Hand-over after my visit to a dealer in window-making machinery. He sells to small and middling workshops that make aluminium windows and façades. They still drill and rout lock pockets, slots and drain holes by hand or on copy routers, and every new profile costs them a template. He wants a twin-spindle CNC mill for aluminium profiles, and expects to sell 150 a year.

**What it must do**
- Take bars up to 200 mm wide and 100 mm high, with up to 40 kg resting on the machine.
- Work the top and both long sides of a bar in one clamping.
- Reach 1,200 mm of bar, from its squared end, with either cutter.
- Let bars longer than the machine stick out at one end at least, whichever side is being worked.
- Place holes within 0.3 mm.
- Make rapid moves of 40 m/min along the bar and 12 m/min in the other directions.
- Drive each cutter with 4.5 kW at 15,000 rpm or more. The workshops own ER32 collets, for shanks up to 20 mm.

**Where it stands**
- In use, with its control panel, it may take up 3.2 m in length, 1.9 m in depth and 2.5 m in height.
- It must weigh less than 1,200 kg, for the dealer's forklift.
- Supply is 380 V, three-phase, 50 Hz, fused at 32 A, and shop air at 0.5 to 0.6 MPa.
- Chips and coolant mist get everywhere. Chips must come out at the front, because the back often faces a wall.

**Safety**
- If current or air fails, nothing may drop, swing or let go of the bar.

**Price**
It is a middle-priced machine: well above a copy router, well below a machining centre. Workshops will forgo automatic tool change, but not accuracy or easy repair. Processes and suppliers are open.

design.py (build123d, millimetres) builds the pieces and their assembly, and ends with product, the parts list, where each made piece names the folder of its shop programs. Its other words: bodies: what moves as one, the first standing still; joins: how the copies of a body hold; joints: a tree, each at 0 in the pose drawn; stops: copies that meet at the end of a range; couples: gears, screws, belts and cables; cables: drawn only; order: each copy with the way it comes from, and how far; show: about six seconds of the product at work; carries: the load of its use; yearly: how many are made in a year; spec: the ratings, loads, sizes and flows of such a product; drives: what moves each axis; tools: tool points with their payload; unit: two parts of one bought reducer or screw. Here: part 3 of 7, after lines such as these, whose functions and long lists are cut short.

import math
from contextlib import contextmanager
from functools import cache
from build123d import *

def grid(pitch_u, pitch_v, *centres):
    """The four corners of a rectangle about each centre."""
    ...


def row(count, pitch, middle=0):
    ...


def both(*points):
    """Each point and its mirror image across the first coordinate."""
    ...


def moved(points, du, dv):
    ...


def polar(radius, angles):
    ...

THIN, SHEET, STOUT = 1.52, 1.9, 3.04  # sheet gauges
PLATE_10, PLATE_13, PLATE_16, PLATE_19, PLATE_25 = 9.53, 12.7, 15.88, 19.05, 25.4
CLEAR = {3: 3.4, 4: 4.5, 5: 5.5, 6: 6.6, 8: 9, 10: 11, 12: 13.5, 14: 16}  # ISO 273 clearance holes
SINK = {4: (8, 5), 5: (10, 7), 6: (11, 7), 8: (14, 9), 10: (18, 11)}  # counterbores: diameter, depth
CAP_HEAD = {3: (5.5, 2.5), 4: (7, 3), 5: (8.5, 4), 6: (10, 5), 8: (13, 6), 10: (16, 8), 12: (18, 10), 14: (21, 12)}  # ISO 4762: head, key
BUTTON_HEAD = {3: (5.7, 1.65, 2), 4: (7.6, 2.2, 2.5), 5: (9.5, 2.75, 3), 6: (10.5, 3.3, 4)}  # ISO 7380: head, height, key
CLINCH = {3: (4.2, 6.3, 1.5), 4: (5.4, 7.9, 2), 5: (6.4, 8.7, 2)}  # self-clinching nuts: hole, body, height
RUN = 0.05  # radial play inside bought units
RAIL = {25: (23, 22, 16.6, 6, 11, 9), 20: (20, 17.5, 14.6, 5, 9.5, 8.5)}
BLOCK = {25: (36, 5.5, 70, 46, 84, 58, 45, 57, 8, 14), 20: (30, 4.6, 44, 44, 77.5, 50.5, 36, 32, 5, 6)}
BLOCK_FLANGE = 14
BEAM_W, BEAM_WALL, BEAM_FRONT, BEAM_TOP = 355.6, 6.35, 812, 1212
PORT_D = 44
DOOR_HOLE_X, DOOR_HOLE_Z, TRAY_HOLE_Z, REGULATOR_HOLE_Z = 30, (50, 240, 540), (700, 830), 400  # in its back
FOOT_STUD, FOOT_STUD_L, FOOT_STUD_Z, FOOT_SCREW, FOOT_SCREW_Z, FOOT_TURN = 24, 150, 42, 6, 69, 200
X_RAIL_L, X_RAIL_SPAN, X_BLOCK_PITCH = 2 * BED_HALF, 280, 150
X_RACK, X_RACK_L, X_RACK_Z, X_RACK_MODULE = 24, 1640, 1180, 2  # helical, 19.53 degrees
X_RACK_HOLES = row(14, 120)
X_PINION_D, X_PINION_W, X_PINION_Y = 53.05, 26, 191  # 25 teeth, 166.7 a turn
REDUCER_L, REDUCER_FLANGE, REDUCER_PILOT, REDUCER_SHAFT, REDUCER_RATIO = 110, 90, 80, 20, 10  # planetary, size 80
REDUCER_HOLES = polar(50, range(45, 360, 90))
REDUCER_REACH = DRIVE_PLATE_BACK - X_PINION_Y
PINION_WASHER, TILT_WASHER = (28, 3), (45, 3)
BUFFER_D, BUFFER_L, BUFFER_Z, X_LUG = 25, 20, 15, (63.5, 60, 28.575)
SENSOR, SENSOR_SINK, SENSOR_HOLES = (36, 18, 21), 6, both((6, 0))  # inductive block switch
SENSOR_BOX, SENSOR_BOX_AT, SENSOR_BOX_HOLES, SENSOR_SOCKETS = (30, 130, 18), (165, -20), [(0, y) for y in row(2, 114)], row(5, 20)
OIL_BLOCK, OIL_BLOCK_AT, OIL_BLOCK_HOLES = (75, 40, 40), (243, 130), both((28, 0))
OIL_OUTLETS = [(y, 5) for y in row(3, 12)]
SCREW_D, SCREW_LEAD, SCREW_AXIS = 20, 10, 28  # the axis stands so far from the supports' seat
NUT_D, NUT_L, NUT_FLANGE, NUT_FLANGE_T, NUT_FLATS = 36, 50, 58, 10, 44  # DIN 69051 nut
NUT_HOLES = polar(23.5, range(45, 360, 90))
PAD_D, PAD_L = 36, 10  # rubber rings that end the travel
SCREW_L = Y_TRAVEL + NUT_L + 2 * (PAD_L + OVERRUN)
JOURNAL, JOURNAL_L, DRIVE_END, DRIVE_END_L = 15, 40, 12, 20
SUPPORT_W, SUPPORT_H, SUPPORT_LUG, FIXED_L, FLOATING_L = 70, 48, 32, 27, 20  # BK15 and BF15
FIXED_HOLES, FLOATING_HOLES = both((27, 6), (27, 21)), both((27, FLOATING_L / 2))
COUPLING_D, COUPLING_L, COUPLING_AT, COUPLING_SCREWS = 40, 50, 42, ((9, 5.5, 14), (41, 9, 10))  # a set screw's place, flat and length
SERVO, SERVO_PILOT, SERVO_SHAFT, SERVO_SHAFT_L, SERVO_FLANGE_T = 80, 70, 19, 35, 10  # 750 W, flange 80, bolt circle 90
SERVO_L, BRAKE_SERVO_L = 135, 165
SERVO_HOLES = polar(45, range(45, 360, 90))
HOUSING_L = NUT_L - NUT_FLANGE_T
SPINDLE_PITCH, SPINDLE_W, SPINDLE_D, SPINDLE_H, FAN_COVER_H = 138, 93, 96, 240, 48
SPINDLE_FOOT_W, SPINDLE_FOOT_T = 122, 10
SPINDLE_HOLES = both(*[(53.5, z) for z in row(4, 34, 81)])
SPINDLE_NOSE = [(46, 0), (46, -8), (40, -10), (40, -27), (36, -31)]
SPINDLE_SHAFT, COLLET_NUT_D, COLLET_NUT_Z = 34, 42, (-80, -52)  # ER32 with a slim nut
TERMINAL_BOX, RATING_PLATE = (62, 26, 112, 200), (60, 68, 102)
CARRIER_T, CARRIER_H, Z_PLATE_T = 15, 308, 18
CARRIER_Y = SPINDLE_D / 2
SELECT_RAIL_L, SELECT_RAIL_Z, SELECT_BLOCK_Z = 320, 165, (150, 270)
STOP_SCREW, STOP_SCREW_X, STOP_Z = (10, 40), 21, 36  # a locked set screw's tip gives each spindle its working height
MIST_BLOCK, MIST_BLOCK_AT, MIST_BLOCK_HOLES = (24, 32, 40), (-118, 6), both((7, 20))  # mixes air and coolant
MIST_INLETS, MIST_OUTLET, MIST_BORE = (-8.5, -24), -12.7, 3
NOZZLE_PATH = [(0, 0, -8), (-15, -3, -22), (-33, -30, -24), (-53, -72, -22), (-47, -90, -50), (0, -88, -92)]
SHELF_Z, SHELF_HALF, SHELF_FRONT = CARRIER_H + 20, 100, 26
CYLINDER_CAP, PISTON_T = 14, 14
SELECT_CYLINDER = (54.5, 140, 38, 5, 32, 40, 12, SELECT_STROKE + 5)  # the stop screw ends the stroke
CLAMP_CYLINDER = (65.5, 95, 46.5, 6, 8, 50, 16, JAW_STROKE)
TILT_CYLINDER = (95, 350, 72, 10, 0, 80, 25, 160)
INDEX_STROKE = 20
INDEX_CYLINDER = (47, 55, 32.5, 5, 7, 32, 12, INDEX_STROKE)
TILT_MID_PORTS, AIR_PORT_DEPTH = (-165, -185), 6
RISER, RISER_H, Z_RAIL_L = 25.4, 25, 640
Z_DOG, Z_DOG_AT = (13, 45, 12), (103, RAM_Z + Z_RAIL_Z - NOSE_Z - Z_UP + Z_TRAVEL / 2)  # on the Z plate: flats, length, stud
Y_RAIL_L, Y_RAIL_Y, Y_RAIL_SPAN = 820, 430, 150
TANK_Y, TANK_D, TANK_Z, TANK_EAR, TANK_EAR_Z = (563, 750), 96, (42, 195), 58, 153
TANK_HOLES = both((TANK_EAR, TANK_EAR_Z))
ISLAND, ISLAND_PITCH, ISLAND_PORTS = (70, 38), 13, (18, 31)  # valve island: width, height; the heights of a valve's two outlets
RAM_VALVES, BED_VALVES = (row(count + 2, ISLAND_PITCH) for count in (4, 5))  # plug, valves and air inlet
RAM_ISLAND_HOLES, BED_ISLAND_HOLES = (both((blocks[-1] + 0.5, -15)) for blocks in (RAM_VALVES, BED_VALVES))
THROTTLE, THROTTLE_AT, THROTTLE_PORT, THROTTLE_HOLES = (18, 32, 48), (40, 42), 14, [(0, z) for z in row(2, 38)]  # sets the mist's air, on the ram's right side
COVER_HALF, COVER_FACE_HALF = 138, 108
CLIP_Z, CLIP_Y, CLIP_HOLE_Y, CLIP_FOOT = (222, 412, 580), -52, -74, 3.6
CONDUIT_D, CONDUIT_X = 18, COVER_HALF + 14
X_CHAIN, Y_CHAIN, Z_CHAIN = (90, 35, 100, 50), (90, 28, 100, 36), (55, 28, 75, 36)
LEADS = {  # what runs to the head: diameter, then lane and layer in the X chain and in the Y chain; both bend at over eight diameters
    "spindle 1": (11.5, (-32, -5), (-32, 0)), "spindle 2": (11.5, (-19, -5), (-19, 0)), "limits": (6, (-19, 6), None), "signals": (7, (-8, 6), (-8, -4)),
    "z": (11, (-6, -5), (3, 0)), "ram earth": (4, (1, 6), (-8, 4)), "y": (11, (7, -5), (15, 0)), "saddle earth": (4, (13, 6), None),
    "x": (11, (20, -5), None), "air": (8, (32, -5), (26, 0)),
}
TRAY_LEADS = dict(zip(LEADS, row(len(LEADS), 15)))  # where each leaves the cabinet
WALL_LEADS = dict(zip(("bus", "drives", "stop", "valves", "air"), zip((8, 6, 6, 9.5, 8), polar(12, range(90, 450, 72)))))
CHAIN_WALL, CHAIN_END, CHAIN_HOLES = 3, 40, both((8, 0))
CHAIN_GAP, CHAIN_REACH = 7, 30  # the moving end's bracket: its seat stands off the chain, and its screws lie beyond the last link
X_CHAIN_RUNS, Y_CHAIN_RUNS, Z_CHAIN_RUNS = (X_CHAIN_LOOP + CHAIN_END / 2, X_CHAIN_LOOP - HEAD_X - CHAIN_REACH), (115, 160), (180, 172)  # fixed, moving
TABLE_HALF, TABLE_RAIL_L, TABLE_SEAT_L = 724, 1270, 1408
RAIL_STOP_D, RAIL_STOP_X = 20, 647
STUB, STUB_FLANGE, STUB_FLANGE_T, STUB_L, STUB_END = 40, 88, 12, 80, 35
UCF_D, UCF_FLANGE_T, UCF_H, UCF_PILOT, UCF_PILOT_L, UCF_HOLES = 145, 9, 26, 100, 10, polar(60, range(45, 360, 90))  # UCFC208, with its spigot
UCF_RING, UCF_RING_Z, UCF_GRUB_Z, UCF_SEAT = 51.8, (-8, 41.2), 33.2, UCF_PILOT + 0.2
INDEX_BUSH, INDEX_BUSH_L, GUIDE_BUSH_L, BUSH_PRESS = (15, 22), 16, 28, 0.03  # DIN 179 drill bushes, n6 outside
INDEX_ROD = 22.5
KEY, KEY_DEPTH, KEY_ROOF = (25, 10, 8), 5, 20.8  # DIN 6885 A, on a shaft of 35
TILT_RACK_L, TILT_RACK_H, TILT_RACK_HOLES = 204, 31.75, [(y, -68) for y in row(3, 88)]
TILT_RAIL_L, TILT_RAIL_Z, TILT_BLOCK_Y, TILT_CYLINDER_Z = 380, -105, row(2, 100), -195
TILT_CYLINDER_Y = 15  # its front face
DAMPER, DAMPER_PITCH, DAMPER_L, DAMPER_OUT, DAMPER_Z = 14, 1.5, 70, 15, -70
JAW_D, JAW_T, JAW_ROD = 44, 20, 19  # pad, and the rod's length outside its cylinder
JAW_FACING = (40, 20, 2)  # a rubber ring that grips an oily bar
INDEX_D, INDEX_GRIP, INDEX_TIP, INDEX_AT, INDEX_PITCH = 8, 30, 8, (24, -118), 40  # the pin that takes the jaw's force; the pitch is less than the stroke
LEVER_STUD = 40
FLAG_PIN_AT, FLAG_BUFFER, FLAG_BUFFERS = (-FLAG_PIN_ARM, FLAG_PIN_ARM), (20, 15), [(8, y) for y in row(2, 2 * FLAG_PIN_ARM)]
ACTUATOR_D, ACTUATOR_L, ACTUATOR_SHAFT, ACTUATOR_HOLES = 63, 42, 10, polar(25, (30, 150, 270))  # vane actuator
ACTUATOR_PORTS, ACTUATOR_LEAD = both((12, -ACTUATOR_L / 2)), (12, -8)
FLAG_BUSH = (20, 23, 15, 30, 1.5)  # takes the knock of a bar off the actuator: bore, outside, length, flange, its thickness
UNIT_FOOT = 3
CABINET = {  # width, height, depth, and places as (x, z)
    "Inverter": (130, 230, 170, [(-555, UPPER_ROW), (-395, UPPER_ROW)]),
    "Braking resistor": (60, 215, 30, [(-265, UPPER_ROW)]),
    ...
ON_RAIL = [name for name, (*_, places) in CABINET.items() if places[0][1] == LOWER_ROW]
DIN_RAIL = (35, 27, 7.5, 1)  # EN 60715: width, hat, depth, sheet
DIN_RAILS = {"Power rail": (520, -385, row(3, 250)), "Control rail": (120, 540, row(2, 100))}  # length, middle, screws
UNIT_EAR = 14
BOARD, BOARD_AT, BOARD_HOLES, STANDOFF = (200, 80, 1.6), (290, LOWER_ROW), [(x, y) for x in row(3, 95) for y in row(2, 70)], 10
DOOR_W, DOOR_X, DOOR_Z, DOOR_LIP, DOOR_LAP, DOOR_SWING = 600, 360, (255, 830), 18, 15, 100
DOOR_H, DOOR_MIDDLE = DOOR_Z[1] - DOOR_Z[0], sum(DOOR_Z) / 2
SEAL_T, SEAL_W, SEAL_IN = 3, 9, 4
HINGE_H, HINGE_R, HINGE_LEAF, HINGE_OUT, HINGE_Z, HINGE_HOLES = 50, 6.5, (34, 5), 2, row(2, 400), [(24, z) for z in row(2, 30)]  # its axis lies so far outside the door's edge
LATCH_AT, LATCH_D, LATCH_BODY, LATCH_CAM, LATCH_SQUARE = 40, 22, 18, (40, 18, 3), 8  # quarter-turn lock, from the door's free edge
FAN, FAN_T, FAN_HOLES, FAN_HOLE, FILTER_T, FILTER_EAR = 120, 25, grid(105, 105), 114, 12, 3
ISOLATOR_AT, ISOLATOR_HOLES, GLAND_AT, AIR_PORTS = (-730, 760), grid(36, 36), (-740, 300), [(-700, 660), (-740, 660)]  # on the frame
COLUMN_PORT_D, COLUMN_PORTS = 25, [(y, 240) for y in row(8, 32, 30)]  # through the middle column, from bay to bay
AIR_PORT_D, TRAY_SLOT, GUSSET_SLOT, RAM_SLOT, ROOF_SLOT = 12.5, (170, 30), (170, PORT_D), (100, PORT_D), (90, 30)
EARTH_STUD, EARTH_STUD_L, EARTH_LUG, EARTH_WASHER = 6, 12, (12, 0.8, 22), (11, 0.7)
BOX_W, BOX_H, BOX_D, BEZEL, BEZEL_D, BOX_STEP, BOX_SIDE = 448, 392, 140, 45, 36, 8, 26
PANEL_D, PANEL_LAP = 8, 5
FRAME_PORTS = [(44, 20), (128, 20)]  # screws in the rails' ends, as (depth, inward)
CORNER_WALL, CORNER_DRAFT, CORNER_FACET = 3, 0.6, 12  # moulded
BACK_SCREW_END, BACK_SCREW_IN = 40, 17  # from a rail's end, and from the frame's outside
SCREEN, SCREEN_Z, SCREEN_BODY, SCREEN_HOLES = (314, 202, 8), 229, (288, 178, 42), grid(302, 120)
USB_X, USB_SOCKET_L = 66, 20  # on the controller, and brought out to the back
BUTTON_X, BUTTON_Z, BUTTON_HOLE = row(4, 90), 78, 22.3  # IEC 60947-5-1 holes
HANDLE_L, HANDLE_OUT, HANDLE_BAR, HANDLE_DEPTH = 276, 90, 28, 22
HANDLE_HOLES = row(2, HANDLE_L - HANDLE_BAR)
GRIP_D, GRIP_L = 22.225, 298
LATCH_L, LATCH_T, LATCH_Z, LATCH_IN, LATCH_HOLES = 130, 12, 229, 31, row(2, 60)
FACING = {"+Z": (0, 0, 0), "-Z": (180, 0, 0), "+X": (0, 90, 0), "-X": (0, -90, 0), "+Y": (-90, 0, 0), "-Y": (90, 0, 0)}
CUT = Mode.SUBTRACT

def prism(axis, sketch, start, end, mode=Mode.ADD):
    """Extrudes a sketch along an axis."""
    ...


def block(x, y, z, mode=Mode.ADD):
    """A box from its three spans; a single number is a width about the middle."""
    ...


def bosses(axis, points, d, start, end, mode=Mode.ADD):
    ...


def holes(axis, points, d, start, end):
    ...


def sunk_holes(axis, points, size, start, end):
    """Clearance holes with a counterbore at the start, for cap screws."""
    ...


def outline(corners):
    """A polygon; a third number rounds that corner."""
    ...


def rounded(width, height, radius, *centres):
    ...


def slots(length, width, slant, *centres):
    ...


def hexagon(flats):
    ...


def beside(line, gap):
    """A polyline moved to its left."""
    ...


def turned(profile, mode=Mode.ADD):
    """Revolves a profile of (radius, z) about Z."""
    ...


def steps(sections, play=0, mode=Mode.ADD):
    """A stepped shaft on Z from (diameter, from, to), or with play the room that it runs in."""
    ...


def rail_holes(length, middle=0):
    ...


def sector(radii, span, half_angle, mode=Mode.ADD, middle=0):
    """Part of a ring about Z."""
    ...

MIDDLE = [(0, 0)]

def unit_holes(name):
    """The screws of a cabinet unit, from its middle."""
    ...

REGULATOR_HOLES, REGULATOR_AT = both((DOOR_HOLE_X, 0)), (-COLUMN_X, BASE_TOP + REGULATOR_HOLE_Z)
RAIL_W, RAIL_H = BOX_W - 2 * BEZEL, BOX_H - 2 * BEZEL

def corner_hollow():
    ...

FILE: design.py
@cache
def make_corner():
    """A moulded shell: the bezel is cored from one rail's side, and the tube behind it from the back."""
    wall, facet = CORNER_WALL, CORNER_FACET
    low, high, back = wall, BEZEL - wall, BEZEL_D - wall
    with BuildPart() as room:
        extrude(Plane.YZ.offset(BEZEL) * outline([(low + 2, low), (back - 3, low), (back, low + 3), (back, high), (low, high), (low, low + 2)]), amount=BEZEL - wall - 1, dir=(-1, 0, 0), taper=CORNER_DRAFT)
        prism("Y", outline([(0, 0), (facet + 2 * wall, 0), (0, facet + 2 * wall)]), 0, BEZEL_D, CUT)
    with BuildPart() as corner:
        prism("Y", outline([(facet, 0), (BEZEL, 0), (BEZEL, BEZEL), (0, BEZEL), (0, facet)]), 0, BEZEL_D)
        for end, size in ((0, 4), (-1, 5)):
            chamfer([edge for edge in corner.edges().group_by(Axis.Y)[end] if max(edge.center().X, edge.center().Z) < BEZEL - 1], size)
        prism("Y", outline([(BOX_STEP + 4, BOX_STEP), (BEZEL, BOX_STEP), (BEZEL, BEZEL), (BOX_STEP, BEZEL), (BOX_STEP, BOX_STEP + 4)]), BEZEL_D, BOX_D)
        add(room.part, mode=CUT)
        add(corner_hollow(), mode=CUT)
        for axis, ports in (("X", FRAME_PORTS), ("Z", [(w, d) for d, w in FRAME_PORTS])):
            holes(axis, ports, CLEAR[5], BEZEL / 2, BEZEL)
            holes(axis, ports, CAP_HEAD[5][0] + 0.5, 0, BEZEL / 2)  # the screws go in through these
    return corner.part


@cache
def make_front_panel():
    width, height = RAIL_W - 1, RAIL_H - 1
    with BuildPart() as panel:
        block(width + 2 * PANEL_LAP, (0, STOUT), height)
        block(width, (0, STOUT), height + 2 * PANEL_LAP)
        prism("Y", rounded(SCREEN_BODY[0] + 2, SCREEN_BODY[1] + 2, 2, (0, SCREEN_Z - BOX_H / 2)), 0, STOUT, CUT)
        holes("Y", moved(SCREEN_HOLES, 0, SCREEN_Z - BOX_H / 2), CLEAR[4], 0, STOUT)
        holes("Y", [(x, BUTTON_Z - BOX_H / 2) for x in BUTTON_X], BUTTON_HOLE, 0, STOUT)
    return panel.part


BACK_HOLES = grid(RAIL_W - 2 * BACK_SCREW_END, BOX_H - 2 * BACK_SCREW_IN) + grid(BOX_W - 2 * BACK_SCREW_IN, RAIL_H - 2 * BACK_SCREW_END)


@cache
def make_back_panel():
    with BuildPart() as panel:
        prism("Y", rounded(BOX_W - 2 * BOX_STEP - 2, BOX_H - 2 * BOX_STEP - 2, 10), 0, SHEET)
        holes("Y", BACK_HOLES, CLEAR[4], 0, SHEET)
        holes("Y", [(USB_X, SCREEN_Z - BOX_H / 2)], BUTTON_HOLE, 0, SHEET)
    return panel.part


@cache
def make_handle():
    half, inner = HANDLE_L / 2, HANDLE_L / 2 - HANDLE_BAR
    with BuildPart() as handle:
        upper = [(HANDLE_BAR - HANDLE_OUT, inner, 8), (0, inner), (0, half), (-HANDLE_OUT, half, 8)]
        prism("Y", outline(upper + [(x, -z, *radius) for x, z, *radius in upper[::-1]]), -PLATE_16 / 2, PLATE_16 / 2)
        holes("X", [(0, z) for z in HANDLE_HOLES], 6, 0, -20)
    return handle.part


@cache
def make_grip_rail():
    with BuildPart() as rail:
        bosses("Z", MIDDLE, GRIP_D, -GRIP_L / 2, GRIP_L / 2)
        holes("X", [(0, z) for z in HANDLE_HOLES], 6, -GRIP_D, 16 - GRIP_D / 2)
    return rail.part


@cache
def make_finger_pull():
    with BuildPart() as pull:
        with BuildSketch(Plane.XZ):
            with BuildLine():
                Polyline((0, LATCH_L / 2), (-10, LATCH_L / 2), (-10, -LATCH_L / 2), (0, -LATCH_L / 2))
                ThreePointArc((0, -LATCH_L / 2), (20, 0), (0, LATCH_L / 2))
            make_face()
        extrude(amount=LATCH_T)
        chamfer(pull.edges().group_by(Axis.Y)[0], 2)
        holes("Y", [(0, z) for z in LATCH_HOLES], 4, 0, -LATCH_T)
    return pull.part


@cache
def make_output_board():
    with BuildPart() as board:
        block(*BOARD[:2], (0, BOARD[2]))
        holes("Z", BOARD_HOLES, 3.2, 0, BOARD[2])
    return board.part


# ================================================================ bought: screws
@cache
def make_cap_screw(d, length):
    head, key = CAP_HEAD[d]
    with BuildPart() as screw:
        steps([(d, -length, 0), (head, 0, d)])
        prism("Z", hexagon(key), d / 2, d, CUT)
    return screw.part


@cache
def make_button_screw(d, length):
    head, height, key = BUTTON_HEAD[d]
    with BuildPart() as screw:
        turned([(0, -length), (d / 2, -length), (d / 2, 0), (head / 2, 0), (head / 2, height / 4), (0.4 * head, 0.7 * height), (0.26 * head, height), (0, height)])
        prism("Z", hexagon(key), height / 3, height, CUT)
    return screw.part


@cache
def make_set_screw(d, length):
    with BuildPart() as screw:
        steps([(d, -length, 0)])
        prism("Z", hexagon(d / 2), -d / 2, 0, CUT)
    return screw.part


@cache
def make_bearing_bolt():
    with BuildPart() as bolt:
        turned([(0, -25), (6, -25), (6, 0), (13.3, 0), (13.3, 1.8), (8, 4.1), (0, 4.1)])
        prism("Z", hexagon(16), 0, 11.5)
    return bolt.part


@cache
def make_clinch_nut(d):
    hole, body, height = CLINCH[d]
    with BuildPart() as nut:
        steps([(hole, -0.9, 0), (body, 0, height)])
        holes("Z", MIDDLE, d, -0.9, height)
    return nut.part


def plain_nut(d, flats, height):
    with BuildPart() as nut:
        prism("Z", hexagon(flats), 0, height)
        holes("Z", MIDDLE, d, 0, height)
    return nut.part


def plain_ring(outside, bore, height):
    with BuildPart() as ring:
        steps([(outside, 0, height)])
        holes("Z", MIDDLE, bore, 0, height)
    return ring.part


@cache
def make_foot_nut():
    return plain_nut(FOOT_STUD, 36, 21.5)


@cache
def make_damper_nut():
    return plain_nut(DAMPER, 19, 6)


@cache
def make_stop_nut():
    return plain_nut(STOP_SCREW[0], 16, 8.4)


@cache
def make_dowel(d, length):
    with BuildPart() as pin:
        turned([(0, 0), (0.4 * d, 0), (d / 2, 0.1 * d), (d / 2, length - 0.1 * d), (0.4 * d, length), (0, length)])
    return pin.part


@cache
def make_index_bush():
    return plain_ring(INDEX_BUSH[1] + BUSH_PRESS, INDEX_BUSH[0], INDEX_BUSH_L)


@cache
def make_guide_bush():
    return plain_ring(INDEX_BUSH[1] + BUSH_PRESS, INDEX_BUSH[0], GUIDE_BUSH_L)


@cache
def make_jaw_facing():
    return plain_ring(*JAW_FACING)


@cache
def make_gland_nut():
    return plain_nut(25, 30, 5)


@cache
def make_fitting_nut():
    return plain_nut(14, 17, 5)


@cache
def make_earth_nut():
    return plain_nut(EARTH_STUD, 10, 5.2)


@cache
def make_socket_nut():
    return plain_nut(22, 27, 5)


@cache
def make_lock_nut():
    return plain_nut(JOURNAL, 22, 10)


@cache
def make_foot_stud():
    with BuildPart() as stud:
        steps([(FOOT_STUD, -FOOT_STUD_L, 0)])
    return stud.part


@cache
def make_earth_stud():
    with BuildPart() as stud:
        steps([(EARTH_STUD, 0, EARTH_STUD_L)])
    return stud.part


@cache
def make_z_dog():
    flats, length, stud = Z_DOG
    with BuildPart() as dog:
        prism("Z", hexagon(flats), 0, length)
        steps([(8, -stud, 0)])
    return dog.part


@cache
def make_pinion_washer():
    return plain_ring(PINION_WASHER[0], CLEAR[8], PINION_WASHER[1])


@cache
def make_tilt_washer():
    return plain_ring(TILT_WASHER[0], CLEAR[8], TILT_WASHER[1])


@cache
def make_key():
    with BuildPart() as key:
        prism("X", slots(*KEY[:2], 90, (0, 0)), 0, KEY[2])
    return key.part


@cache
def make_standoff():
    with BuildPart() as standoff:
        prism("Z", hexagon(5.5), 0, STANDOFF)
        steps([(3, -6, 0)])
        holes("Z", MIDDLE, 3, STANDOFF - 7, STANDOFF)
    return standoff.part


# ================================================================ bought: guides
def rail_section(size, play=0):
    width, height, waist = RAIL[size][:3]
    half = [(width / 2, 0), (width / 2, 0.27 * height), (waist / 2, 0.42 * height), (waist / 2, 0.6 * height), (width / 2, 0.75 * height), (width / 2, 0.92 * height), (0.42 * width, height + play)]
    return outline([(u + play, v) for u, v in half] + [(-u - play, v) for u, v in half[::-1]])


def profile_rail(size, length):
    """Lies along X on its seat."""
    _, height, _, screw, sink, depth = RAIL[size]
    points = [(x, 0) for x in rail_holes(length)]
    with BuildPart() as rail:
        prism("X", rail_section(size), -length / 2, length / 2)
        holes("Z", points, CLEAR[screw], 0, height)
        holes("Z", points, sink, height - depth, height)
    return rail.part


def block_holes(size):
    return grid(*BLOCK[size][6:8])


def rail_block(size, hole):
    """Ball carriage with its end wipers; the origin is on the rail's seat."""
    height, gap, flange, body, length, steel, *_, depth = BLOCK[size]
    with BuildPart() as carriage:
        block(length, body, (gap, height - 1))
        block(steel, flange, (height - BLOCK_FLANGE, height))
        prism("X", rail_section(size, RUN), -length / 2, length / 2, CUT)
        holes("Z", block_holes(size), hole, height - depth, height)
    return carriage.part


@cache
def make_x_rail():
    return profile_rail(25, X_RAIL_L)


@cache
def make_y_rail():
    return profile_rail(25, Y_RAIL_L)


@cache
def make_z_rail():
    return profile_rail(20, Z_RAIL_L)


@cache
def make_select_rail():
    return profile_rail(25, SELECT_RAIL_L)


@cache
def make_table_rail():
    return profile_rail(25, TABLE_RAIL_L)


@cache
def make_tilt_rail():
    return profile_rail(25, TILT_RAIL_L)


@cache
def make_rail_block():
    return rail_block(25, 8)


@cache
def make_y_block():
    return rail_block(25, 6.8)  # screwed through the cores of its threads


@cache
def make_z_block():
    return rail_block(20, 5)


@cache
def make_buffer():
    with BuildPart() as buffer:
        steps([(BUFFER_D, 0, BUFFER_L), (6, -18, 0)])
    return buffer.part


@cache
def make_rail_stop():
    with BuildPart() as buffer:
        steps([(RAIL_STOP_D, 0, 15), (6, -12, 0)])
    return buffer.part


@cache
def make_flag_buffer():
    with BuildPart() as buffer:
        steps([(FLAG_BUFFER[0], 0, FLAG_BUFFER[1]), (6, -12, 0)])
    return buffer.part


@cache
def make_limit_sensor():
    with BuildPart() as sensor:
        prism("Z", rounded(*SENSOR[:2], 2), 0, SENSOR[2])
        holes("Z", SENSOR_HOLES, CLEAR[3], 0, SENSOR[2])
        holes("Z", SENSOR_HOLES, 6.5, SENSOR[2] - SENSOR_SINK, SENSOR[2])
    return sensor.part


@cache
def make_sensor_box():
    with BuildPart() as box:
        prism("Z", rounded(*SENSOR_BOX[:2], 4), 0, SENSOR_BOX[2])
        bosses("Z", [(0, y) for y in SENSOR_SOCKETS], 12, SENSOR_BOX[2], SENSOR_BOX[2] + 8)  # keyed M12 sockets
        holes("Z", SENSOR_BOX_HOLES, CLEAR[4], 0, SENSOR_BOX[2])
    return box.part


@cache
def make_flag_bush():
    bore, outside, length, flange, thickness = FLAG_BUSH
    with BuildPart() as bush:
        steps([(outside, -length, 0), (flange, 0, thickness)])
        holes("Z", MIDDLE, bore, -length, thickness)
    return bush.part


BEARING_RING = [(UCF_RING, *UCF_RING_Z), (UCF_RING + 14, 2, 20)]


@cache
def make_bearing_housing():
    with BuildPart() as housing:
        steps([(UCF_D, 0, UCF_FLANGE_T), (UCF_PILOT, -UCF_PILOT_L, 0)])
        turned([(0, UCF_FLANGE_T), (45, UCF_FLANGE_T), (42, UCF_H, 4), (0, UCF_H)])
        holes("Z", UCF_HOLES, 14, 0, UCF_FLANGE_T)
        holes("Z", MIDDLE, UCF_RING + 4, -UCF_PILOT_L, -6)
        steps(BEARING_RING, RUN, CUT)
    return housing.part


@cache
def make_bearing_ring():
    with BuildPart() as ring:
        steps(BEARING_RING)
        holes("Z", MIDDLE, STUB, *UCF_RING_Z)
        holes("X", [(0, UCF_GRUB_Z)], 8, 0, -UCF_RING)
    return ring.part


# ================================================================ bought: drives
RACK_HOLE_Z = X_RACK / 2 - X_RACK_MODULE


@cache
def make_x_rack():
    """Drawn to its pitch line, which is at z = 0."""
    with BuildPart() as rack:
        block(X_RACK_L, (0, X_RACK), (0, X_RACK - X_RACK_MODULE))
        sunk_holes("Y", [(x, RACK_HOLE_Z) for x in X_RACK_HOLES], 6, X_RACK, 0)
    return rack.part


@cache
def make_x_pinion():
    with BuildPart() as pinion:
        steps([(X_PINION_D, 0, X_PINION_W)])
        holes("Z", MIDDLE, REDUCER_SHAFT, 0, X_PINION_W)
        block((0, REDUCER_SHAFT / 2 + 2.8), 6, (0, X_PINION_W), CUT)
    return pinion.part


PINION_SEAT = REDUCER_REACH - X_PINION_W
REDUCER_OUTPUT = [(25, -REDUCER_L / 2, PINION_SEAT), (40, -45, -12)]
REDUCER_INPUT = [(25, 5 - REDUCER_L, -REDUCER_L / 2 - 0.5), (38, -100, -65)]


@cache
def make_reducer():
    with BuildPart() as reducer:
        prism("Z", rounded(REDUCER_FLANGE, REDUCER_FLANGE, 8), -16, 0)
        steps([(REDUCER_PILOT, -REDUCER_L, 5)])
        prism("Z", rounded(SERVO, SERVO, 4), -REDUCER_L, 25 - REDUCER_L)
        holes("Z", REDUCER_HOLES, 6, -16, 0)
        holes("Z", SERVO_HOLES, 6, -REDUCER_L, 14 - REDUCER_L)
        holes("Z", MIDDLE, SERVO_PILOT + 0.05, -REDUCER_L, 5 - REDUCER_L)
        steps(REDUCER_OUTPUT + REDUCER_INPUT, RUN, CUT)
    return reducer.part


@cache
def make_reducer_output():
    end = REDUCER_REACH - 0.5
    with BuildPart() as shaft:
        steps(REDUCER_OUTPUT + [(REDUCER_SHAFT - 0.02, 0, end)])
        block((0, REDUCER_SHAFT / 2 + 2.5), 5.98, (PINION_SEAT + 2, end - 2))  # key 6 x 6, DIN 6885
        holes("Z", MIDDLE, 8, end - 18, end)
    return shaft.part


@cache
def make_reducer_input():
    with BuildPart() as hub:
        steps(REDUCER_INPUT)
        holes("Z", MIDDLE, SERVO_SHAFT, -REDUCER_L, SERVO_SHAFT_L + 2 - REDUCER_L)
    return hub.part


SERVO_ROTOR = [(SERVO_SHAFT, -20, SERVO_SHAFT_L), (40, -90, -20)]
SERVO_PLUG = (SERVO / 2, SERVO / 2 + 16)


def servo(length):
    """The origin is on the flange, the shaft points to +Z and the sockets lie on +X."""
    half, relief = SERVO / 2, 25.5
    quarter = [(half, relief, 2), (relief, relief, 5), (relief, half, 2)]
    section = [(*tuple(Vector(u, v).rotate(Axis.Z, turn))[:2], r) for turn in range(0, 360, 90) for u, v, r in quarter]
    with BuildPart() as motor:
        prism("Z", rounded(SERVO, SERVO, 4), -SERVO_FLANGE_T, 0)
        prism("Z", outline(section), 28 - length, -SERVO_FLANGE_T)
        turned([(0, 28 - length), (half, 28 - length), (half, -length, 8), (0, -length)])  # encoder cap
        steps([(SERVO_PILOT, 0, 3)])
        for z in (-45, 42 - length):  # power and encoder sockets
            block(SERVO_PLUG, 26, (z - 11, z + 11))
        holes("Z", SERVO_HOLES, CLEAR[6], -SERVO_FLANGE_T, 0)
        steps(SERVO_ROTOR, RUN, CUT)
    return motor.part


@cache
def make_servo():
    return servo(SERVO_L)


@cache
def make_brake_servo():
    return servo(BRAKE_SERVO_L)


def servo_rotor():
    with BuildPart() as shaft:
        steps(SERVO_ROTOR)
        block(SERVO_SHAFT, (-SERVO_SHAFT, -COUPLING_SCREWS[1][1]), (14, 28), CUT)  # flat for the coupling's screw
    return shaft.part


@cache
def make_servo_shaft():
    return servo_rotor()


@cache
def make_brake_servo_shaft():
    return servo_rotor()


@cache
def make_ball_screw():
    end = JOURNAL_L + DRIVE_END_L
    with BuildPart() as screw:
        steps([(JOURNAL, -SCREW_L - 16, -SCREW_L), (SCREW_D, -SCREW_L, 0), (JOURNAL, 0, JOURNAL_L), (DRIVE_END, JOURNAL_L, end)])
        block(DRIVE_END, (-DRIVE_END, -COUPLING_SCREWS[0][1]), (JOURNAL_L + 5, end), CUT)
    return screw.part


@cache
def make_ball_nut():
    with BuildPart() as nut:
        steps([(NUT_FLANGE, 0, NUT_FLANGE_T)])
        block(NUT_FLANGE, NUT_FLATS, (0, NUT_FLANGE_T), Mode.INTERSECT)
        steps([(NUT_D, -HOUSING_L, 0)])
        holes("Z", MIDDLE, SCREW_D + 2 * RUN, -HOUSING_L, NUT_FLANGE_T)
        holes("Z", NUT_HOLES, CLEAR[6], 0, NUT_FLANGE_T)
    return nut.part


def support_ring(length):
    return [(21, 0, length), (26, 5, length - 6)]


def support(length, points):
    with BuildPart() as housing:
        block(SUPPORT_W, (SCREW_AXIS - SUPPORT_LUG, SCREW_AXIS), (0, length))
        block(41, (SCREW_AXIS - SUPPORT_H, SCREW_AXIS), (0, length))
        holes("Y", points, CLEAR[5], SCREW_AXIS - SUPPORT_LUG, SCREW_AXIS)
        steps(support_ring(length), RUN, CUT)
    return housing.part


def bearing_sleeve(length, end):
    with BuildPart() as ring:
        steps(support_ring(length) + [(21, 0, end)])
        holes("Z", MIDDLE, JOURNAL, 0, end)
    return ring.part


@cache
def make_fixed_support():
    return support(FIXED_L, FIXED_HOLES)


@cache
def make_fixed_bearing():
    return bearing_sleeve(FIXED_L, FIXED_L + 1)


@cache
def make_floating_support():
    return support(FLOATING_L, FLOATING_HOLES)


@cache
def make_floating_bearing():
    return bearing_sleeve(FLOATING_L, FLOATING_L)


@cache
def make_stop_ring():
    return plain_ring(PAD_D, SCREW_D + 3, PAD_L)


@cache
def make_coupling():
    with BuildPart() as coupling:
        steps([(COUPLING_D, 0, 20), (COUPLING_D - 4, 20, COUPLING_L - 20), (COUPLING_D, COUPLING_L - 20, COUPLING_L)])
        holes("Z", MIDDLE, DRIVE_END, 0, COUPLING_L / 2)
        holes("Z", MIDDLE, SERVO_SHAFT, COUPLING_L / 2, COUPLING_L)
        holes("Y", [(0, z) for z, *_ in COUPLING_SCREWS], 6, 0, -COUPLING_D)
    return coupling.part


# ================================================================ bought: spindle
SPINDLE_ROTOR = [(SPINDLE_SHAFT, COLLET_NUT_Z[1], 40), (52, 40, 200)]


@cache
def make_spindle():
    half, front = SPINDLE_W / 2, -SPINDLE_D / 2
    with BuildPart() as body:
        prism("Z", outline([(-half, CARRIER_Y), (-half, front + 8), (8 - half, front), (half - 8, front), (half, front + 8), (half, CARRIER_Y)]), 0, SPINDLE_H)
        block(SPINDLE_FOOT_W, (CARRIER_Y - SPINDLE_FOOT_T, CARRIER_Y), (0, 162))
        turned([(0, 0), *SPINDLE_NOSE, (0, SPINDLE_NOSE[-1][1])])
        holes("Y", SPINDLE_HOLES, CLEAR[8], CARRIER_Y - SPINDLE_FOOT_T, CARRIER_Y)
        holes("Y", [(0, 34)], 20, front, front + 2)  # seal air port with its plug
        prism("Y", hexagon(8).moved(Pos(0, 34)), front, front + 6, CUT)
        holes("Z", polar(36, range(45, 360, 90)), 6, SPINDLE_NOSE[-1][1], -20)  # screws of the bearing cap
        steps(SPINDLE_ROTOR, RUN, CUT)
    return body.part


@cache
def make_spindle_shaft():
    with BuildPart() as shaft:
        steps(SPINDLE_ROTOR + [(30, COLLET_NUT_Z[0] + 4, COLLET_NUT_Z[1])])
        for side in (-1, 1):  # spanner flats
            block((side * 15, side * SPINDLE_SHAFT), SPINDLE_SHAFT, (-48, -36), CUT)
        holes("Z", MIDDLE, 8, COLLET_NUT_Z[0], COLLET_NUT_Z[0] + 45)
    return shaft.part


@cache
def make_collet_nut():
    (low, top), radius = COLLET_NUT_Z, COLLET_NUT_D / 2
    with BuildPart() as nut:
        turned([(4, low), (radius - 4, low), (radius, low + 4), (radius, top - 1), (radius - 1, top), (15, top), (15, low + 4), (4, low + 4)])
        holes("Z", polar(radius + 0.5, range(0, 360, 60)), 6, low, low + 14)
    return nut.part


@cache
def make_terminal_box():
    width, depth, low, top = TERMINAL_BOX
    with BuildPart() as box:
        prism("Y", outline([(-width / 2, top), (-width / 2, low + 14), (14 - width / 2, low), (width / 2 - 14, low), (width / 2, low + 14), (width / 2, top)]), -SPINDLE_D / 2, -SPINDLE_D / 2 - depth)
        chamfer(box.edges().group_by(Axis.Y)[0], 3)
        bosses("Z", [(0, -(SPINDLE_D + depth) / 2)], 20, top, top + 16)  # gland
    return box.part


@cache
def make_rating_plate():
    with BuildPart() as plate:
        block(RATING_PLATE[0], (-SPINDLE_D / 2 - 0.8, -SPINDLE_D / 2), RATING_PLATE[1:])
    return plate.part


@cache
def make_fan_cover():
    top = SPINDLE_H + FAN_COVER_H
    with BuildPart() as cover:
        prism("Z", rounded(SPINDLE_W, SPINDLE_D - 2, 10), SPINDLE_H, top)
        prism("Z", rounded(SPINDLE_W - 5, SPINDLE_D - 7, 8), SPINDLE_H, top - 2.5, CUT)
        prism("Z", slots(64, 5, 0, *[(0, y) for y in row(7, 9)]), top - 3, top, CUT)
    return cover.part


NOZZLE_BEADS = 13


@cache
def make_nozzle():
    """Jointed coolant hose on an M10 stud."""
    path = Spline(*NOZZLE_PATH, tangents=[(0, 0, -1), (1, 0, -0.7)])
    joints = [path @ (k / NOZZLE_BEADS) for k in range(NOZZLE_BEADS + 1)]
    with BuildPart() as hose:
        steps([(10, 0, 12)])
        prism("Z", hexagon(15), -6, 0)
        for start, end in zip(joints, joints[1:]):
            with Locations(Plane(start, z_dir=end - start)):
                Sphere(7.5)
                Cone(6.5, 2 if end is joints[-1] else 4, (end - start).length, align=(Align.CENTER, Align.CENTER, Align.MIN))
    return hose.part


@cache
def make_mist_block():
    """Air and coolant come in at the top, meet, and leave through the nozzle."""
    width, depth, height = MIST_BLOCK
    meet = height - 11
    with BuildPart() as mixer:
        block(width, (-depth, 0), (0, height))
        sunk_holes("Y", MIST_BLOCK_HOLES, 4, -depth, 0)
        holes("Z", [(0, y) for y in MIST_INLETS], 10, height, height - 6.5)
        holes("Z", [(0, y) for y in MIST_INLETS], MIST_BORE, height, meet - MIST_BORE)
        holes("Y", [(0, meet)], MIST_BORE - 0.5, *MIST_INLETS)
        holes("Z", [(0, MIST_OUTLET)], MIST_BORE - 1, meet, 0)
        holes("Z", [(0, MIST_OUTLET)], 10, 0, 12.5)
    return mixer.part


@cache
def make_mist_throttle():
    """Its two ports face a hole in the ram's side."""
    depth, width, height = THROTTLE
    with BuildPart() as valve:
        block((0, depth), width, height)
        bosses("X", [(0, z) for z in row(2, 15)], 7, depth, depth + 6)
        bosses("X", [(0, z) for z in row(2, 15)], 12, depth + 6, depth + 14)  # knobs
        holes("X", THROTTLE_HOLES, CLEAR[4], 0, depth)
        holes("X", both((3, 0)), 4, 0, 10)
    return valve.part


MIST_FITTING_L = 18


@cache
def make_mist_fitting():
    with BuildPart() as fitting:
        steps([(10, -6, MIST_FITTING_L)])
        prism("Z", hexagon(13), 0, 8)
        holes("Z", MIDDLE, 3, -6, MIST_FITTING_L)
        holes("Z", MIDDLE, 4, 6, MIST_FITTING_L)
    return fitting.part


# ================================================================ bought: air
def cylinder_holes(cylinder):
    return grid(cylinder[2], cylinder[2])


def cylinder_ports(cylinder):
    """Along its +X side, from the rod's end."""
    return [-CYLINDER_CAP / 2, *TILT_MID_PORTS * (cylinder is TILT_CYLINDER), CYLINDER_CAP / 2 - cylinder[1]]


def air_cylinder(cylinder):
    """The origin is on the front face; the rod leaves toward +Z."""
    side, length, _, screw, sink, bore, rod, stroke = cylinder
    with BuildPart() as barrel:
        prism("Z", rounded(side, side, 4), -length, 0)
        holes("Z", MIDDLE, bore + 2 * RUN, -CYLINDER_CAP, -CYLINDER_CAP - stroke - PISTON_T)
        holes("Z", MIDDLE, rod + 2 * RUN, -CYLINDER_CAP, 0)
        holes("X", [(0, z) for z in cylinder_ports(cylinder)], 8, side / 2 - AIR_PORT_DEPTH, side / 2)
        for way in (-1, 1):  # grooves of the reed switches
            block(5, (way * (side / 2 - 4), way * side / 2), (-length, 0), CUT)
        if sink:
            holes("Z", cylinder_holes(cylinder), CLEAR[screw], -length, 0)
            holes("Z", cylinder_holes(cylinder), SINK[screw][0], -length, sink - length)
        else:
            holes("Z", cylinder_holes(cylinder), screw, -18, 0)
    return barrel.part


def piston_rod(cylinder, extended, end):
    bore, rod, stroke = cylinder[5:]
    face = extended - stroke - CYLINDER_CAP
    steps([(bore, face - PISTON_T, face), (rod, face, end)])


SELECT_ROD = SHELF_Z + PLATE_16 - CARRIER_H
TILT_ROD = TILT_CYLINDER_Y + TILT_RACK_L / 2


@cache
def make_select_cylinder():
    return air_cylinder(SELECT_CYLINDER)


@cache
def make_select_rod():
    with BuildPart() as rod:
        piston_rod(SELECT_CYLINDER, 0, SELECT_ROD)
        steps([(8, SELECT_ROD, SELECT_ROD + 13)])
    return rod.part


@cache
def make_clamp_cylinder():
    return air_cylinder(CLAMP_CYLINDER)


@cache
def make_clamp_rod():
    with BuildPart() as rod:
        piston_rod(CLAMP_CYLINDER, 0, JAW_ROD)
        holes("Z", MIDDLE, 10, JAW_ROD - 16, JAW_ROD)
    return rod.part


@cache
def make_tilt_cylinder():
    return air_cylinder(TILT_CYLINDER)


@cache
def make_tilt_rod():
    with BuildPart() as rod:
        piston_rod(TILT_CYLINDER, TILT_CYLINDER[-1] / 2, TILT_ROD)
        holes("Z", MIDDLE, 12, TILT_ROD - 25, TILT_ROD)
    return rod.part


@cache
def make_index_cylinder():
    return air_cylinder(INDEX_CYLINDER)


@cache
def make_index_rod():
    with BuildPart() as rod:
        piston_rod(INDEX_CYLINDER, INDEX_STROKE, INDEX_ROD)
        steps([(8, INDEX_ROD, INDEX_ROD + 13)])
    return rod.part


@cache
def make_damper():
    with BuildPart() as damper:
        steps([(DAMPER, -DAMPER_L, 0)])
    return damper.part


VANE_SHAFT, VANE, VANE_FLAT = [(ACTUATOR_SHAFT, -30, PLATE_19 + PLATE_13), (16, -32, -10)], ((7, 19), (-30, -12), 10), 4


@cache
def make_vane_actuator():
    radii, span, half = VANE
    with BuildPart() as body:
        steps([(ACTUATOR_D, -ACTUATOR_L, 0)])
        holes("Z", ACTUATOR_HOLES, CLEAR[5], -ACTUATOR_L, 0)
        holes("Y", ACTUATOR_PORTS + [ACTUATOR_LEAD], 5, -ACTUATOR_D / 2, AIR_PORT_DEPTH - ACTUATOR_D / 2)
        steps(VANE_SHAFT, RUN, CUT)
        sector((radii[0], radii[1] + RUN), (span[0] - RUN, span[1] + RUN), half + 90, CUT)
    return body.part


@cache
def make_vane_shaft():
    """Its flat looks along +X; the vane stands 45 degrees from it, and swings through the middle half of its chamber."""
    radii, span, half = VANE
    with BuildPart() as shaft:
        steps(VANE_SHAFT)
        sector(radii, span, half, middle=45)
        block((VANE_FLAT, ACTUATOR_SHAFT), ACTUATOR_SHAFT, (PLATE_19 + 3, VANE_SHAFT[0][2]), CUT)
    return shaft.part


def valve_island(blocks, points):
    width, height = ISLAND
    with BuildPart() as island:
        block(2 * blocks[-1] + 15, width - 20, (0, 10))
        for x in blocks[1:-1]:
            block((x - 6, x + 6), width, (10, height))
        for x in (blocks[0], blocks[-1]):
            block((x - 6, x + 6), (0, width / 2), (10, height))
        holes("Y", [(x, z) for x in blocks for z in ISLAND_PORTS], 8, width / 2 - 3, width / 2)
        holes("Z", points, CLEAR[4], 0, 10)
    return island.part


@cache
def make_valve_island():
    return valve_island(RAM_VALVES, RAM_ISLAND_HOLES)


@cache
def make_bed_island():
    return valve_island(BED_VALVES, BED_ISLAND_HOLES)


# the air service unit, from the middle of its two screws: where its four modules meet, and the line of their ports
AIR_JOINTS, AIR_LINE = (-40, -2, 42, 86, 112), (44, -80)


def air_module(k):
    block(AIR_JOINTS[k:k + 2], (AIR_LINE[0] - 21, AIR_LINE[0] + 21), (AIR_LINE[1] - 20, AIR_LINE[1] + 20))
    return [(sum(AIR_JOINTS[k:k + 2]) / 2, AIR_LINE[0])]


def air_passage():
    holes("X", [AIR_LINE], 8, AIR_JOINTS[0], AIR_JOINTS[-1])


@cache
def make_shut_off_valve():
    with BuildPart() as valve:
        middle = air_module(0)
        bosses("Z", middle, 30, AIR_LINE[1] + 20, AIR_LINE[1] + 45)  # knob
        block((middle[0][0] - 2, middle[0][0] + 2), (AIR_LINE[0], AIR_LINE[0] + 32), (AIR_LINE[1] + 20, AIR_LINE[1] + 40))
        holes("X", [(AIR_LINE[0] + 24, AIR_LINE[1] + 31)], 8, *AIR_JOINTS[:2])  # takes a padlock
        air_passage()
    return valve.part


@cache
def make_filter_regulator():
    with BuildPart() as unit:
        middle = air_module(1)
        block(2 * DOOR_HOLE_X + 22, (0, UNIT_FOOT), (AIR_LINE[1] - 20, 12))
        block(AIR_JOINTS[1:3], (0, AIR_LINE[0]), (AIR_LINE[1] - 20, AIR_LINE[1] + 20))
        bosses("Z", middle, 38, AIR_LINE[1] - 120, AIR_LINE[1])  # bowl
        bosses("Z", middle, 30, AIR_LINE[1], AIR_LINE[1] + 62)  # knob
        bosses("Y", [(middle[0][0], AIR_LINE[1])], 38, AIR_LINE[0], AIR_LINE[0] + 40)  # gauge
        holes("Y", REGULATOR_HOLES, CLEAR[6], 0, UNIT_FOOT)
        air_passage()
    return unit.part


@cache
def make_dump_valve():
    with BuildPart() as valve:
        middle = air_module(2)
        prism("Z", rounded(22, 30, 3, *middle), AIR_LINE[1] + 20, AIR_LINE[1] + 60)  # coil
        bosses("Z", middle, 20, AIR_LINE[1] - 60, AIR_LINE[1])  # silencer
        air_passage()
    return valve.part


@cache
def make_pressure_switch():
    with BuildPart() as switch:
        bosses("Z", air_module(3), 22, AIR_LINE[1], AIR_LINE[1] + 55)
        air_passage()
    return switch.part


@cache
def make_clamping_lever():
    with BuildPart() as lever:
        turned([(0, -LEVER_STUD), (4, -LEVER_STUD), (4, 0), (6.5, 0), (6.5, 6), (9.25, 6), (9.25, 26, 3), (0, 26)])
        prism("Y", outline([(5, 12), (63, 32, 2), (62, 39, 2), (5, 24)]), -5, 5)
    return lever.part


@cache
def make_index_pin():
    end = -INDEX_GRIP - INDEX_TIP
    with BuildPart() as pin:
        turned([(0, end), (INDEX_D / 2 - 1, end), (INDEX_D / 2, end + 1), (INDEX_D / 2, 0), (6, 0), (6, 2.5), (4, 2.5), (4, 21.5), (0, 21.5)])
        prism("Z", slots(40, 15, 0, (0, 0)), 2.5, 17.5)
    return pin.part


@cache
def make_oil_block():
    with BuildPart() as oil:
        block(*OIL_BLOCK[:2], (0, OIL_BLOCK[2]))
        holes("Z", OIL_BLOCK_HOLES, CLEAR[5], 0, OIL_BLOCK[2])
        holes("Z", OIL_BLOCK_HOLES, SINK[5][0], OIL_BLOCK[2] - 10, OIL_BLOCK[2])
        holes("Z", MIDDLE, 5, OIL_BLOCK[2] - 6, OIL_BLOCK[2])  # inlet
        holes("X", OIL_OUTLETS, 5, -OIL_BLOCK[0] / 2, 4 - OIL_BLOCK[0] / 2)
    return oil.part


TANK_AXIS = [(UNIT_FOOT + TANK_D / 2, 0)]


@cache
def make_tank():
    low, top = TANK_Z
    with BuildPart() as tank:
        bosses("Z", TANK_AXIS, TANK_D, low, top)
        bosses("Z", TANK_AXIS, TANK_D + 4, top - 8, top)
        block((0, UNIT_FOOT), 2 * TANK_EAR + 16, (TANK_EAR_Z - 12, TANK_EAR_Z + 12))
        block((0, 14), 40, (TANK_EAR_Z - 12, TANK_EAR_Z + 12))
        holes("Z", TANK_AXIS, TANK_D - 5, low + 3, top - 3)
        holes("Z", TANK_AXIS, 28, top - 3, top)
        holes("X", TANK_HOLES, CLEAR[4], 0, UNIT_FOOT)
    return tank.part


@cache
def make_tank_pump():
    top = TANK_Z[1]
    with BuildPart() as pump:
        for d, start, end in ((28, top - 45, top), (52, top, top + 10), (24, top + 10, top + 24), (6, TANK_Z[0] + 10, top)):
            bosses("Z", TANK_AXIS, d, start, end)
    return pump.part

# ================================================================ bought: cable chains and clips
X_CHAIN_HOLES, CROSS_CHAIN_HOLES = CHAIN_HOLES, [(0, u) for u, _ in CHAIN_HOLES]


def cable_chain(size, runs, points):
    """The loop turns about the origin, the fixed run lies below and the moving run above, both toward +X."""
    width, height, radius, pitch = size
    outer, inner = radius + height / 2, radius - height / 2
    with BuildSketch() as band:
        Circle(outer)
        Circle(inner, mode=CUT)
        split(bisect_by=Plane.YZ, keep=Keep.BOTTOM)
        for run, side in zip(runs, (-1, 1)):
            with Locations((run / 2, side * radius)):
                Rectangle(run, height)
    turn = round(math.pi * radius / pitch)
    links = [Pos(x, 0, side * radius) for run, side in zip(runs, (-1, 1)) for x in range(pitch // 2, int(run - (CHAIN_END + 8 if side < 0 else 10)), pitch)]
    links += [Rot(0, -180 * (k + 0.5) / turn, 0) * Pos(0, 0, radius) for k in range(turn)]
    with BuildPart() as chain:
        for side in (-1, 1):
            prism("Y", band.sketch, side * width / 2, side * (width / 2 - 2 * CHAIN_WALL))
        with Locations(*links):
            with Locations(*[(0, 0, way * (height / 2 - CHAIN_WALL)) for way in (-1, 1)]):
                Box(0.45 * pitch, width - 2, CHAIN_WALL)  # cross bars
            with Locations(*[(0, way * width / 2, 0) for way in (-1, 1)]):
                Cylinder(height / 5, 3, rotation=FACING["+Y"], mode=CUT)  # link pins
        block((runs[0] - CHAIN_END, runs[0]), width, (-outer, CHAIN_WALL - outer))
        holes("Z", moved(points, runs[0] - CHAIN_END / 2, 0), CLEAR[5], -outer, CHAIN_WALL - outer)
    return chain.part


def chain_bracket(size, points):
    """Its seat is at z = 0; its two ears take the last link, toward -X."""
    half, ear = size[0] / 2 + 0.2, -CHAIN_REACH - 15
    with BuildPart() as bracket:
        block((ear - 15, CHAIN_END / 2), 2 * half + 5, (0, CHAIN_WALL))
        for side in (-1, 1):
            prism("Y", outline([(ear - 15, 0), (ear + 15, 0), (ear + 15, CHAIN_GAP + size[1], 10), (ear - 15, CHAIN_GAP + size[1], 10)]), side * half, side * (half + 2.5))
        holes("Z", points, CLEAR[5], 0, CHAIN_WALL)
    return bracket.part


@cache
def make_x_chain():
    return cable_chain(X_CHAIN, X_CHAIN_RUNS, X_CHAIN_HOLES)


@cache
def make_y_chain():
    return cable_chain(Y_CHAIN, Y_CHAIN_RUNS, CROSS_CHAIN_HOLES)


@cache
def make_z_chain():
    return cable_chain(Z_CHAIN, Z_CHAIN_RUNS, CROSS_CHAIN_HOLES)


@cache
def make_x_chain_bracket():
    return chain_bracket(X_CHAIN, X_CHAIN_HOLES)


@cache
def make_y_chain_bracket():
    return chain_bracket(Y_CHAIN, CROSS_CHAIN_HOLES)


@cache
def make_z_chain_bracket():
    return chain_bracket(Z_CHAIN, CROSS_CHAIN_HOLES)


@cache
def make_conduit_clip():
    axis = [(CONDUIT_X - COVER_HALF, CLIP_Y)]
    with BuildPart() as clip:
        bosses("Z", axis, CONDUIT_D + 7, -8, 8)
        block((0, CLIP_FOOT), (CLIP_HOLE_Y - 6, CLIP_Y + 4), 16)
        holes("Z", axis, CONDUIT_D + 1, -8, 8)
        holes("X", [(CLIP_HOLE_Y, 0)], CLEAR[3], 0, CLIP_FOOT)
    return clip.part


# ================================================================ bought: electrics
def cabinet_unit(name):
    """A case that clips on a DIN rail, or stands on a foot with two ears; a recess at its lower end holds the terminals."""
    width, height, depth, _ = CABINET[name]
    rail, hat, seat, sheet = DIN_RAIL
    with BuildPart() as unit:
        if name in ON_RAIL:
            block(width, (seat - 3, depth), height)
            block(width, (0, seat), rail - 1.5, CUT)
            block(width, (seat - sheet, seat), rail, CUT)
        else:
            block(width, (0, UNIT_FOOT), height + 2 * UNIT_EAR)
            block(width, (0, depth), height)
            holes("Y", unit_holes(name), CLEAR[4], 0, UNIT_FOOT)
        block(width - 8, (0.7 * depth, depth), (-height / 2, -0.3 * height), CUT)
        prism("X", slots(0.5 * depth, 3, 0, *[(depth / 2, z) for z in row(4, height / 10, height / 5)]), width / 2, width / 2 - 2, CUT)  # vents
    return unit.part


@cache
def make_din_rail(name):
    (length, _, places), (width, hat, depth, sheet) = DIN_RAILS[name], DIN_RAIL
    with BuildPart() as rail:
        block(length, (0, depth), hat)
        block(length, (depth - sheet, depth), width)
        block(length, (sheet, depth), hat - 2 * sheet, CUT)
        holes("Y", [(x, 0) for x in places], CLEAR[4], 0, sheet)
    return rail.part


@cache
def make_inverter():
    return cabinet_unit("Inverter")


@cache
def make_braking_resistor():
    return cabinet_unit("Braking resistor")


@cache
def make_mains_filter():
    return cabinet_unit("Mains filter")


@cache
def make_breaker():
    return cabinet_unit("Breaker")


@cache
def make_servo_breaker():
    return cabinet_unit("Servo breaker")


@cache
def make_supply_breaker():
    return cabinet_unit("Supply breaker")


@cache
def make_contactor():
    return cabinet_unit("Contactor")


@cache
def make_terminal_block():
    return cabinet_unit("Terminal block")


@cache
def make_servo_drive():
    return cabinet_unit("Servo drive")


@cache
def make_power_supply():
    return cabinet_unit("Power supply")


@cache
def make_safety_relay():
    return cabinet_unit("Safety relay")


@cache
def make_brake_relay():
    return cabinet_unit("Brake relay")


@cache
def make_fan():
    with BuildPart() as fan:
        prism("Z", rounded(FAN, FAN, 6), -FAN_T, 0)
        holes("Z", MIDDLE, FAN - 5, -FAN_T, 0)
        steps([(44, 2 - FAN_T, -2)])
        for turn in range(0, 360, 51):
            with Locations(Rot(0, 0, turn) * Pos(FAN / 4 + 9.5, 0, -FAN_T / 2)):
                Box(39, 18, 1.5, rotation=(35, 0, 0))  # blades
        holes("Z", FAN_HOLES, 4, -FAN_T, 0)
    return fan.part


@cache
def make_fan_filter():
    """Louvres over a mat."""
    with BuildPart() as guard:
        prism("Z", rounded(FAN + 4, FAN + 4, 6), 0, FILTER_T)
        holes("Z", MIDDLE, FAN_HOLE, 0, FILTER_EAR)
        prism("Z", slots(88, 7, 0, *[(0, y) for y in row(9, 11)]), FILTER_T - 3, FILTER_T, CUT)
        holes("Z", FAN_HOLES, CLEAR[4], 0, FILTER_T)
        holes("Z", FAN_HOLES, 10, FILTER_EAR, FILTER_T)
    return guard.part


@cache
def make_door_seal():
    width, height = DOOR_W - 2 * SEAL_IN, DOOR_H - 2 * SEAL_IN
    with BuildPart() as seal:
        prism("Y", rounded(width, height, 12), -SEAL_T, 0)
        prism("Y", rounded(width - 2 * SEAL_W, height - 2 * SEAL_W, 3), -SEAL_T, 0, CUT)
    return seal.part


def stop_pin(span, swing=0, mode=Mode.ADD):
    """A pin with a lug, or the room in which it turns backward by so much."""
    play = RUN * (mode is CUT)
    steps([(6, *span)], play, mode)
    sector((2.5, 5 + play), (sum(span) / 2 - 4 - play, sum(span) / 2 + 4 + play), 15 + abs(swing) / 2, mode, -swing / 2)


HINGE_DROP = HINGE_R + SHEET + SEAL_T  # from the axis to the frame


@cache
def make_frame_leaf():
    """The origin is on the hinge's axis; the door lies toward +X, and +Y is outside."""
    length, thickness = HINGE_LEAF
    with BuildPart() as leaf:
        block((-length, -HINGE_R - 1), (-HINGE_DROP, thickness - HINGE_DROP), HINGE_H)
        for way in (-1, 1):
            span = (way * (HINGE_H / 4 + RUN), way * HINGE_H / 2)
            bosses("Z", MIDDLE, 2 * HINGE_R, *span)
            block((-HINGE_R - 2, 0), (-HINGE_DROP, -2), span)
        stop_pin((-HINGE_H / 2, HINGE_H / 2))
        holes("Y", [(-u, z) for u, z in HINGE_HOLES], CLEAR[5], -HINGE_DROP, 0)
    return leaf.part


@cache
def make_door_leaf():
    length, thickness = HINGE_LEAF
    with BuildPart() as leaf:
        block((HINGE_R + 1, length), (-HINGE_R, thickness - HINGE_R), HINGE_H)
        block((0, length), (-HINGE_R, thickness - HINGE_R), HINGE_H / 2)
        steps([(2 * HINGE_R, -HINGE_H / 4, HINGE_H / 4)])
        stop_pin((-HINGE_H / 2, HINGE_H / 2), DOOR_SWING, CUT)
        holes("Y", HINGE_HOLES, CLEAR[5], -HINGE_R, 0)
    return leaf.part


LATCH_PLUG, LATCH_SEAT = [(12, -LATCH_BODY - 1, 0), (17, 0, 3)], -LATCH_BODY - 1


@cache
def make_door_lock():
    """The origin is on the door's outer face."""
    with BuildPart() as barrel:
        steps([(LATCH_D, -LATCH_BODY, 0), (28, 0, 5)])
        steps(LATCH_PLUG + [(17, 3, 5)], RUN, CUT)
        sector((5, 8.5 + RUN), (-12 - RUN, -6 + RUN), 15 + 45, CUT, 45)
    return barrel.part


@cache
def make_lock_plug():
    end = LATCH_SEAT - LATCH_CAM[2] + 0.2
    with BuildPart() as plug:
        steps(LATCH_PLUG)
        sector((5, 8.5), (-12, -6), 15)
        block(LATCH_SQUARE, LATCH_SQUARE, (end, LATCH_SEAT))
        block(10, 3, (0, 3), CUT)  # for the key
        holes("Z", MIDDLE, 5, end, end + 9)
    return plug.part


@cache
def make_lock_cam():
    """Cranked, so that it bears on the back of the frame."""
    length, width, thickness = LATCH_CAM
    bearing = -2 * SHEET - SEAL_T
    line = [(length, bearing), (22, bearing), (14, LATCH_SEAT), (-width / 2, LATCH_SEAT)]
    with BuildPart() as cam:
        prism("Y", outline(line + beside(line, thickness)[::-1]), -width / 2, width / 2)
        block(LATCH_SQUARE + 0.1, LATCH_SQUARE + 0.1, (LATCH_SEAT - thickness, LATCH_SEAT), CUT)
    return cam.part


@cache
def make_isolator():
    with BuildPart() as switch:
        prism("Z", rounded(56, 56, 4), -72, 0)
        steps([(12, 0, 20)])
        block((4.5, 6), 12, (6, 20), CUT)
        holes("Z", MIDDLE, 3, 20, 11)
        holes("Z", ISOLATOR_HOLES, 4, -12, 0)
    return switch.part


@cache
def make_isolator_knob():
    with BuildPart() as knob:
        steps([(38, 6, 16)])
        prism("Z", rounded(14, 56, 5), 6, 32)
        holes("Z", MIDDLE, 12.1, 6, 20)
        block((4.55, 6.1), 12, (6, 20))
        holes("Z", MIDDLE, CLEAR[3], 20, 32)
        holes("Z", MIDDLE, 6.5, 24, 32)
    return knob.part


@cache
def make_gland():
    with BuildPart() as gland:
        prism("Z", hexagon(30), 0, 8)
        turned([(0, -10), (12.5, -10), (12.5, 0), (14, 0), (14, 28, 5), (0, 28)])
        holes("Z", MIDDLE, 15, -10, 28)
    return gland.part


GROMMETS = {
    "Column grommet": (COLUMN_PORT_D, COLUMN_PORT_D, BEAM_WALL), "Wall grommet": (PORT_D, PORT_D, SHEET), "Plate grommet": (PORT_D, PORT_D, STOUT),
    "Door grommet": (AIR_PORT_D, AIR_PORT_D, SHEET), "Tray grommet": (*TRAY_SLOT, STOUT), "Gusset grommet": (*GUSSET_SLOT, STOUT),
    "Side grommet": (*RAM_SLOT, SHEET), "Roof grommet": (*ROOF_SLOT, SHEET),
}


ENTRIES = {"Wall grommet": list(WALL_LEADS.values()), "Tray grommet": [(LEADS[lead][0], (x, 0)) for lead, x in TRAY_LEADS.items()]}
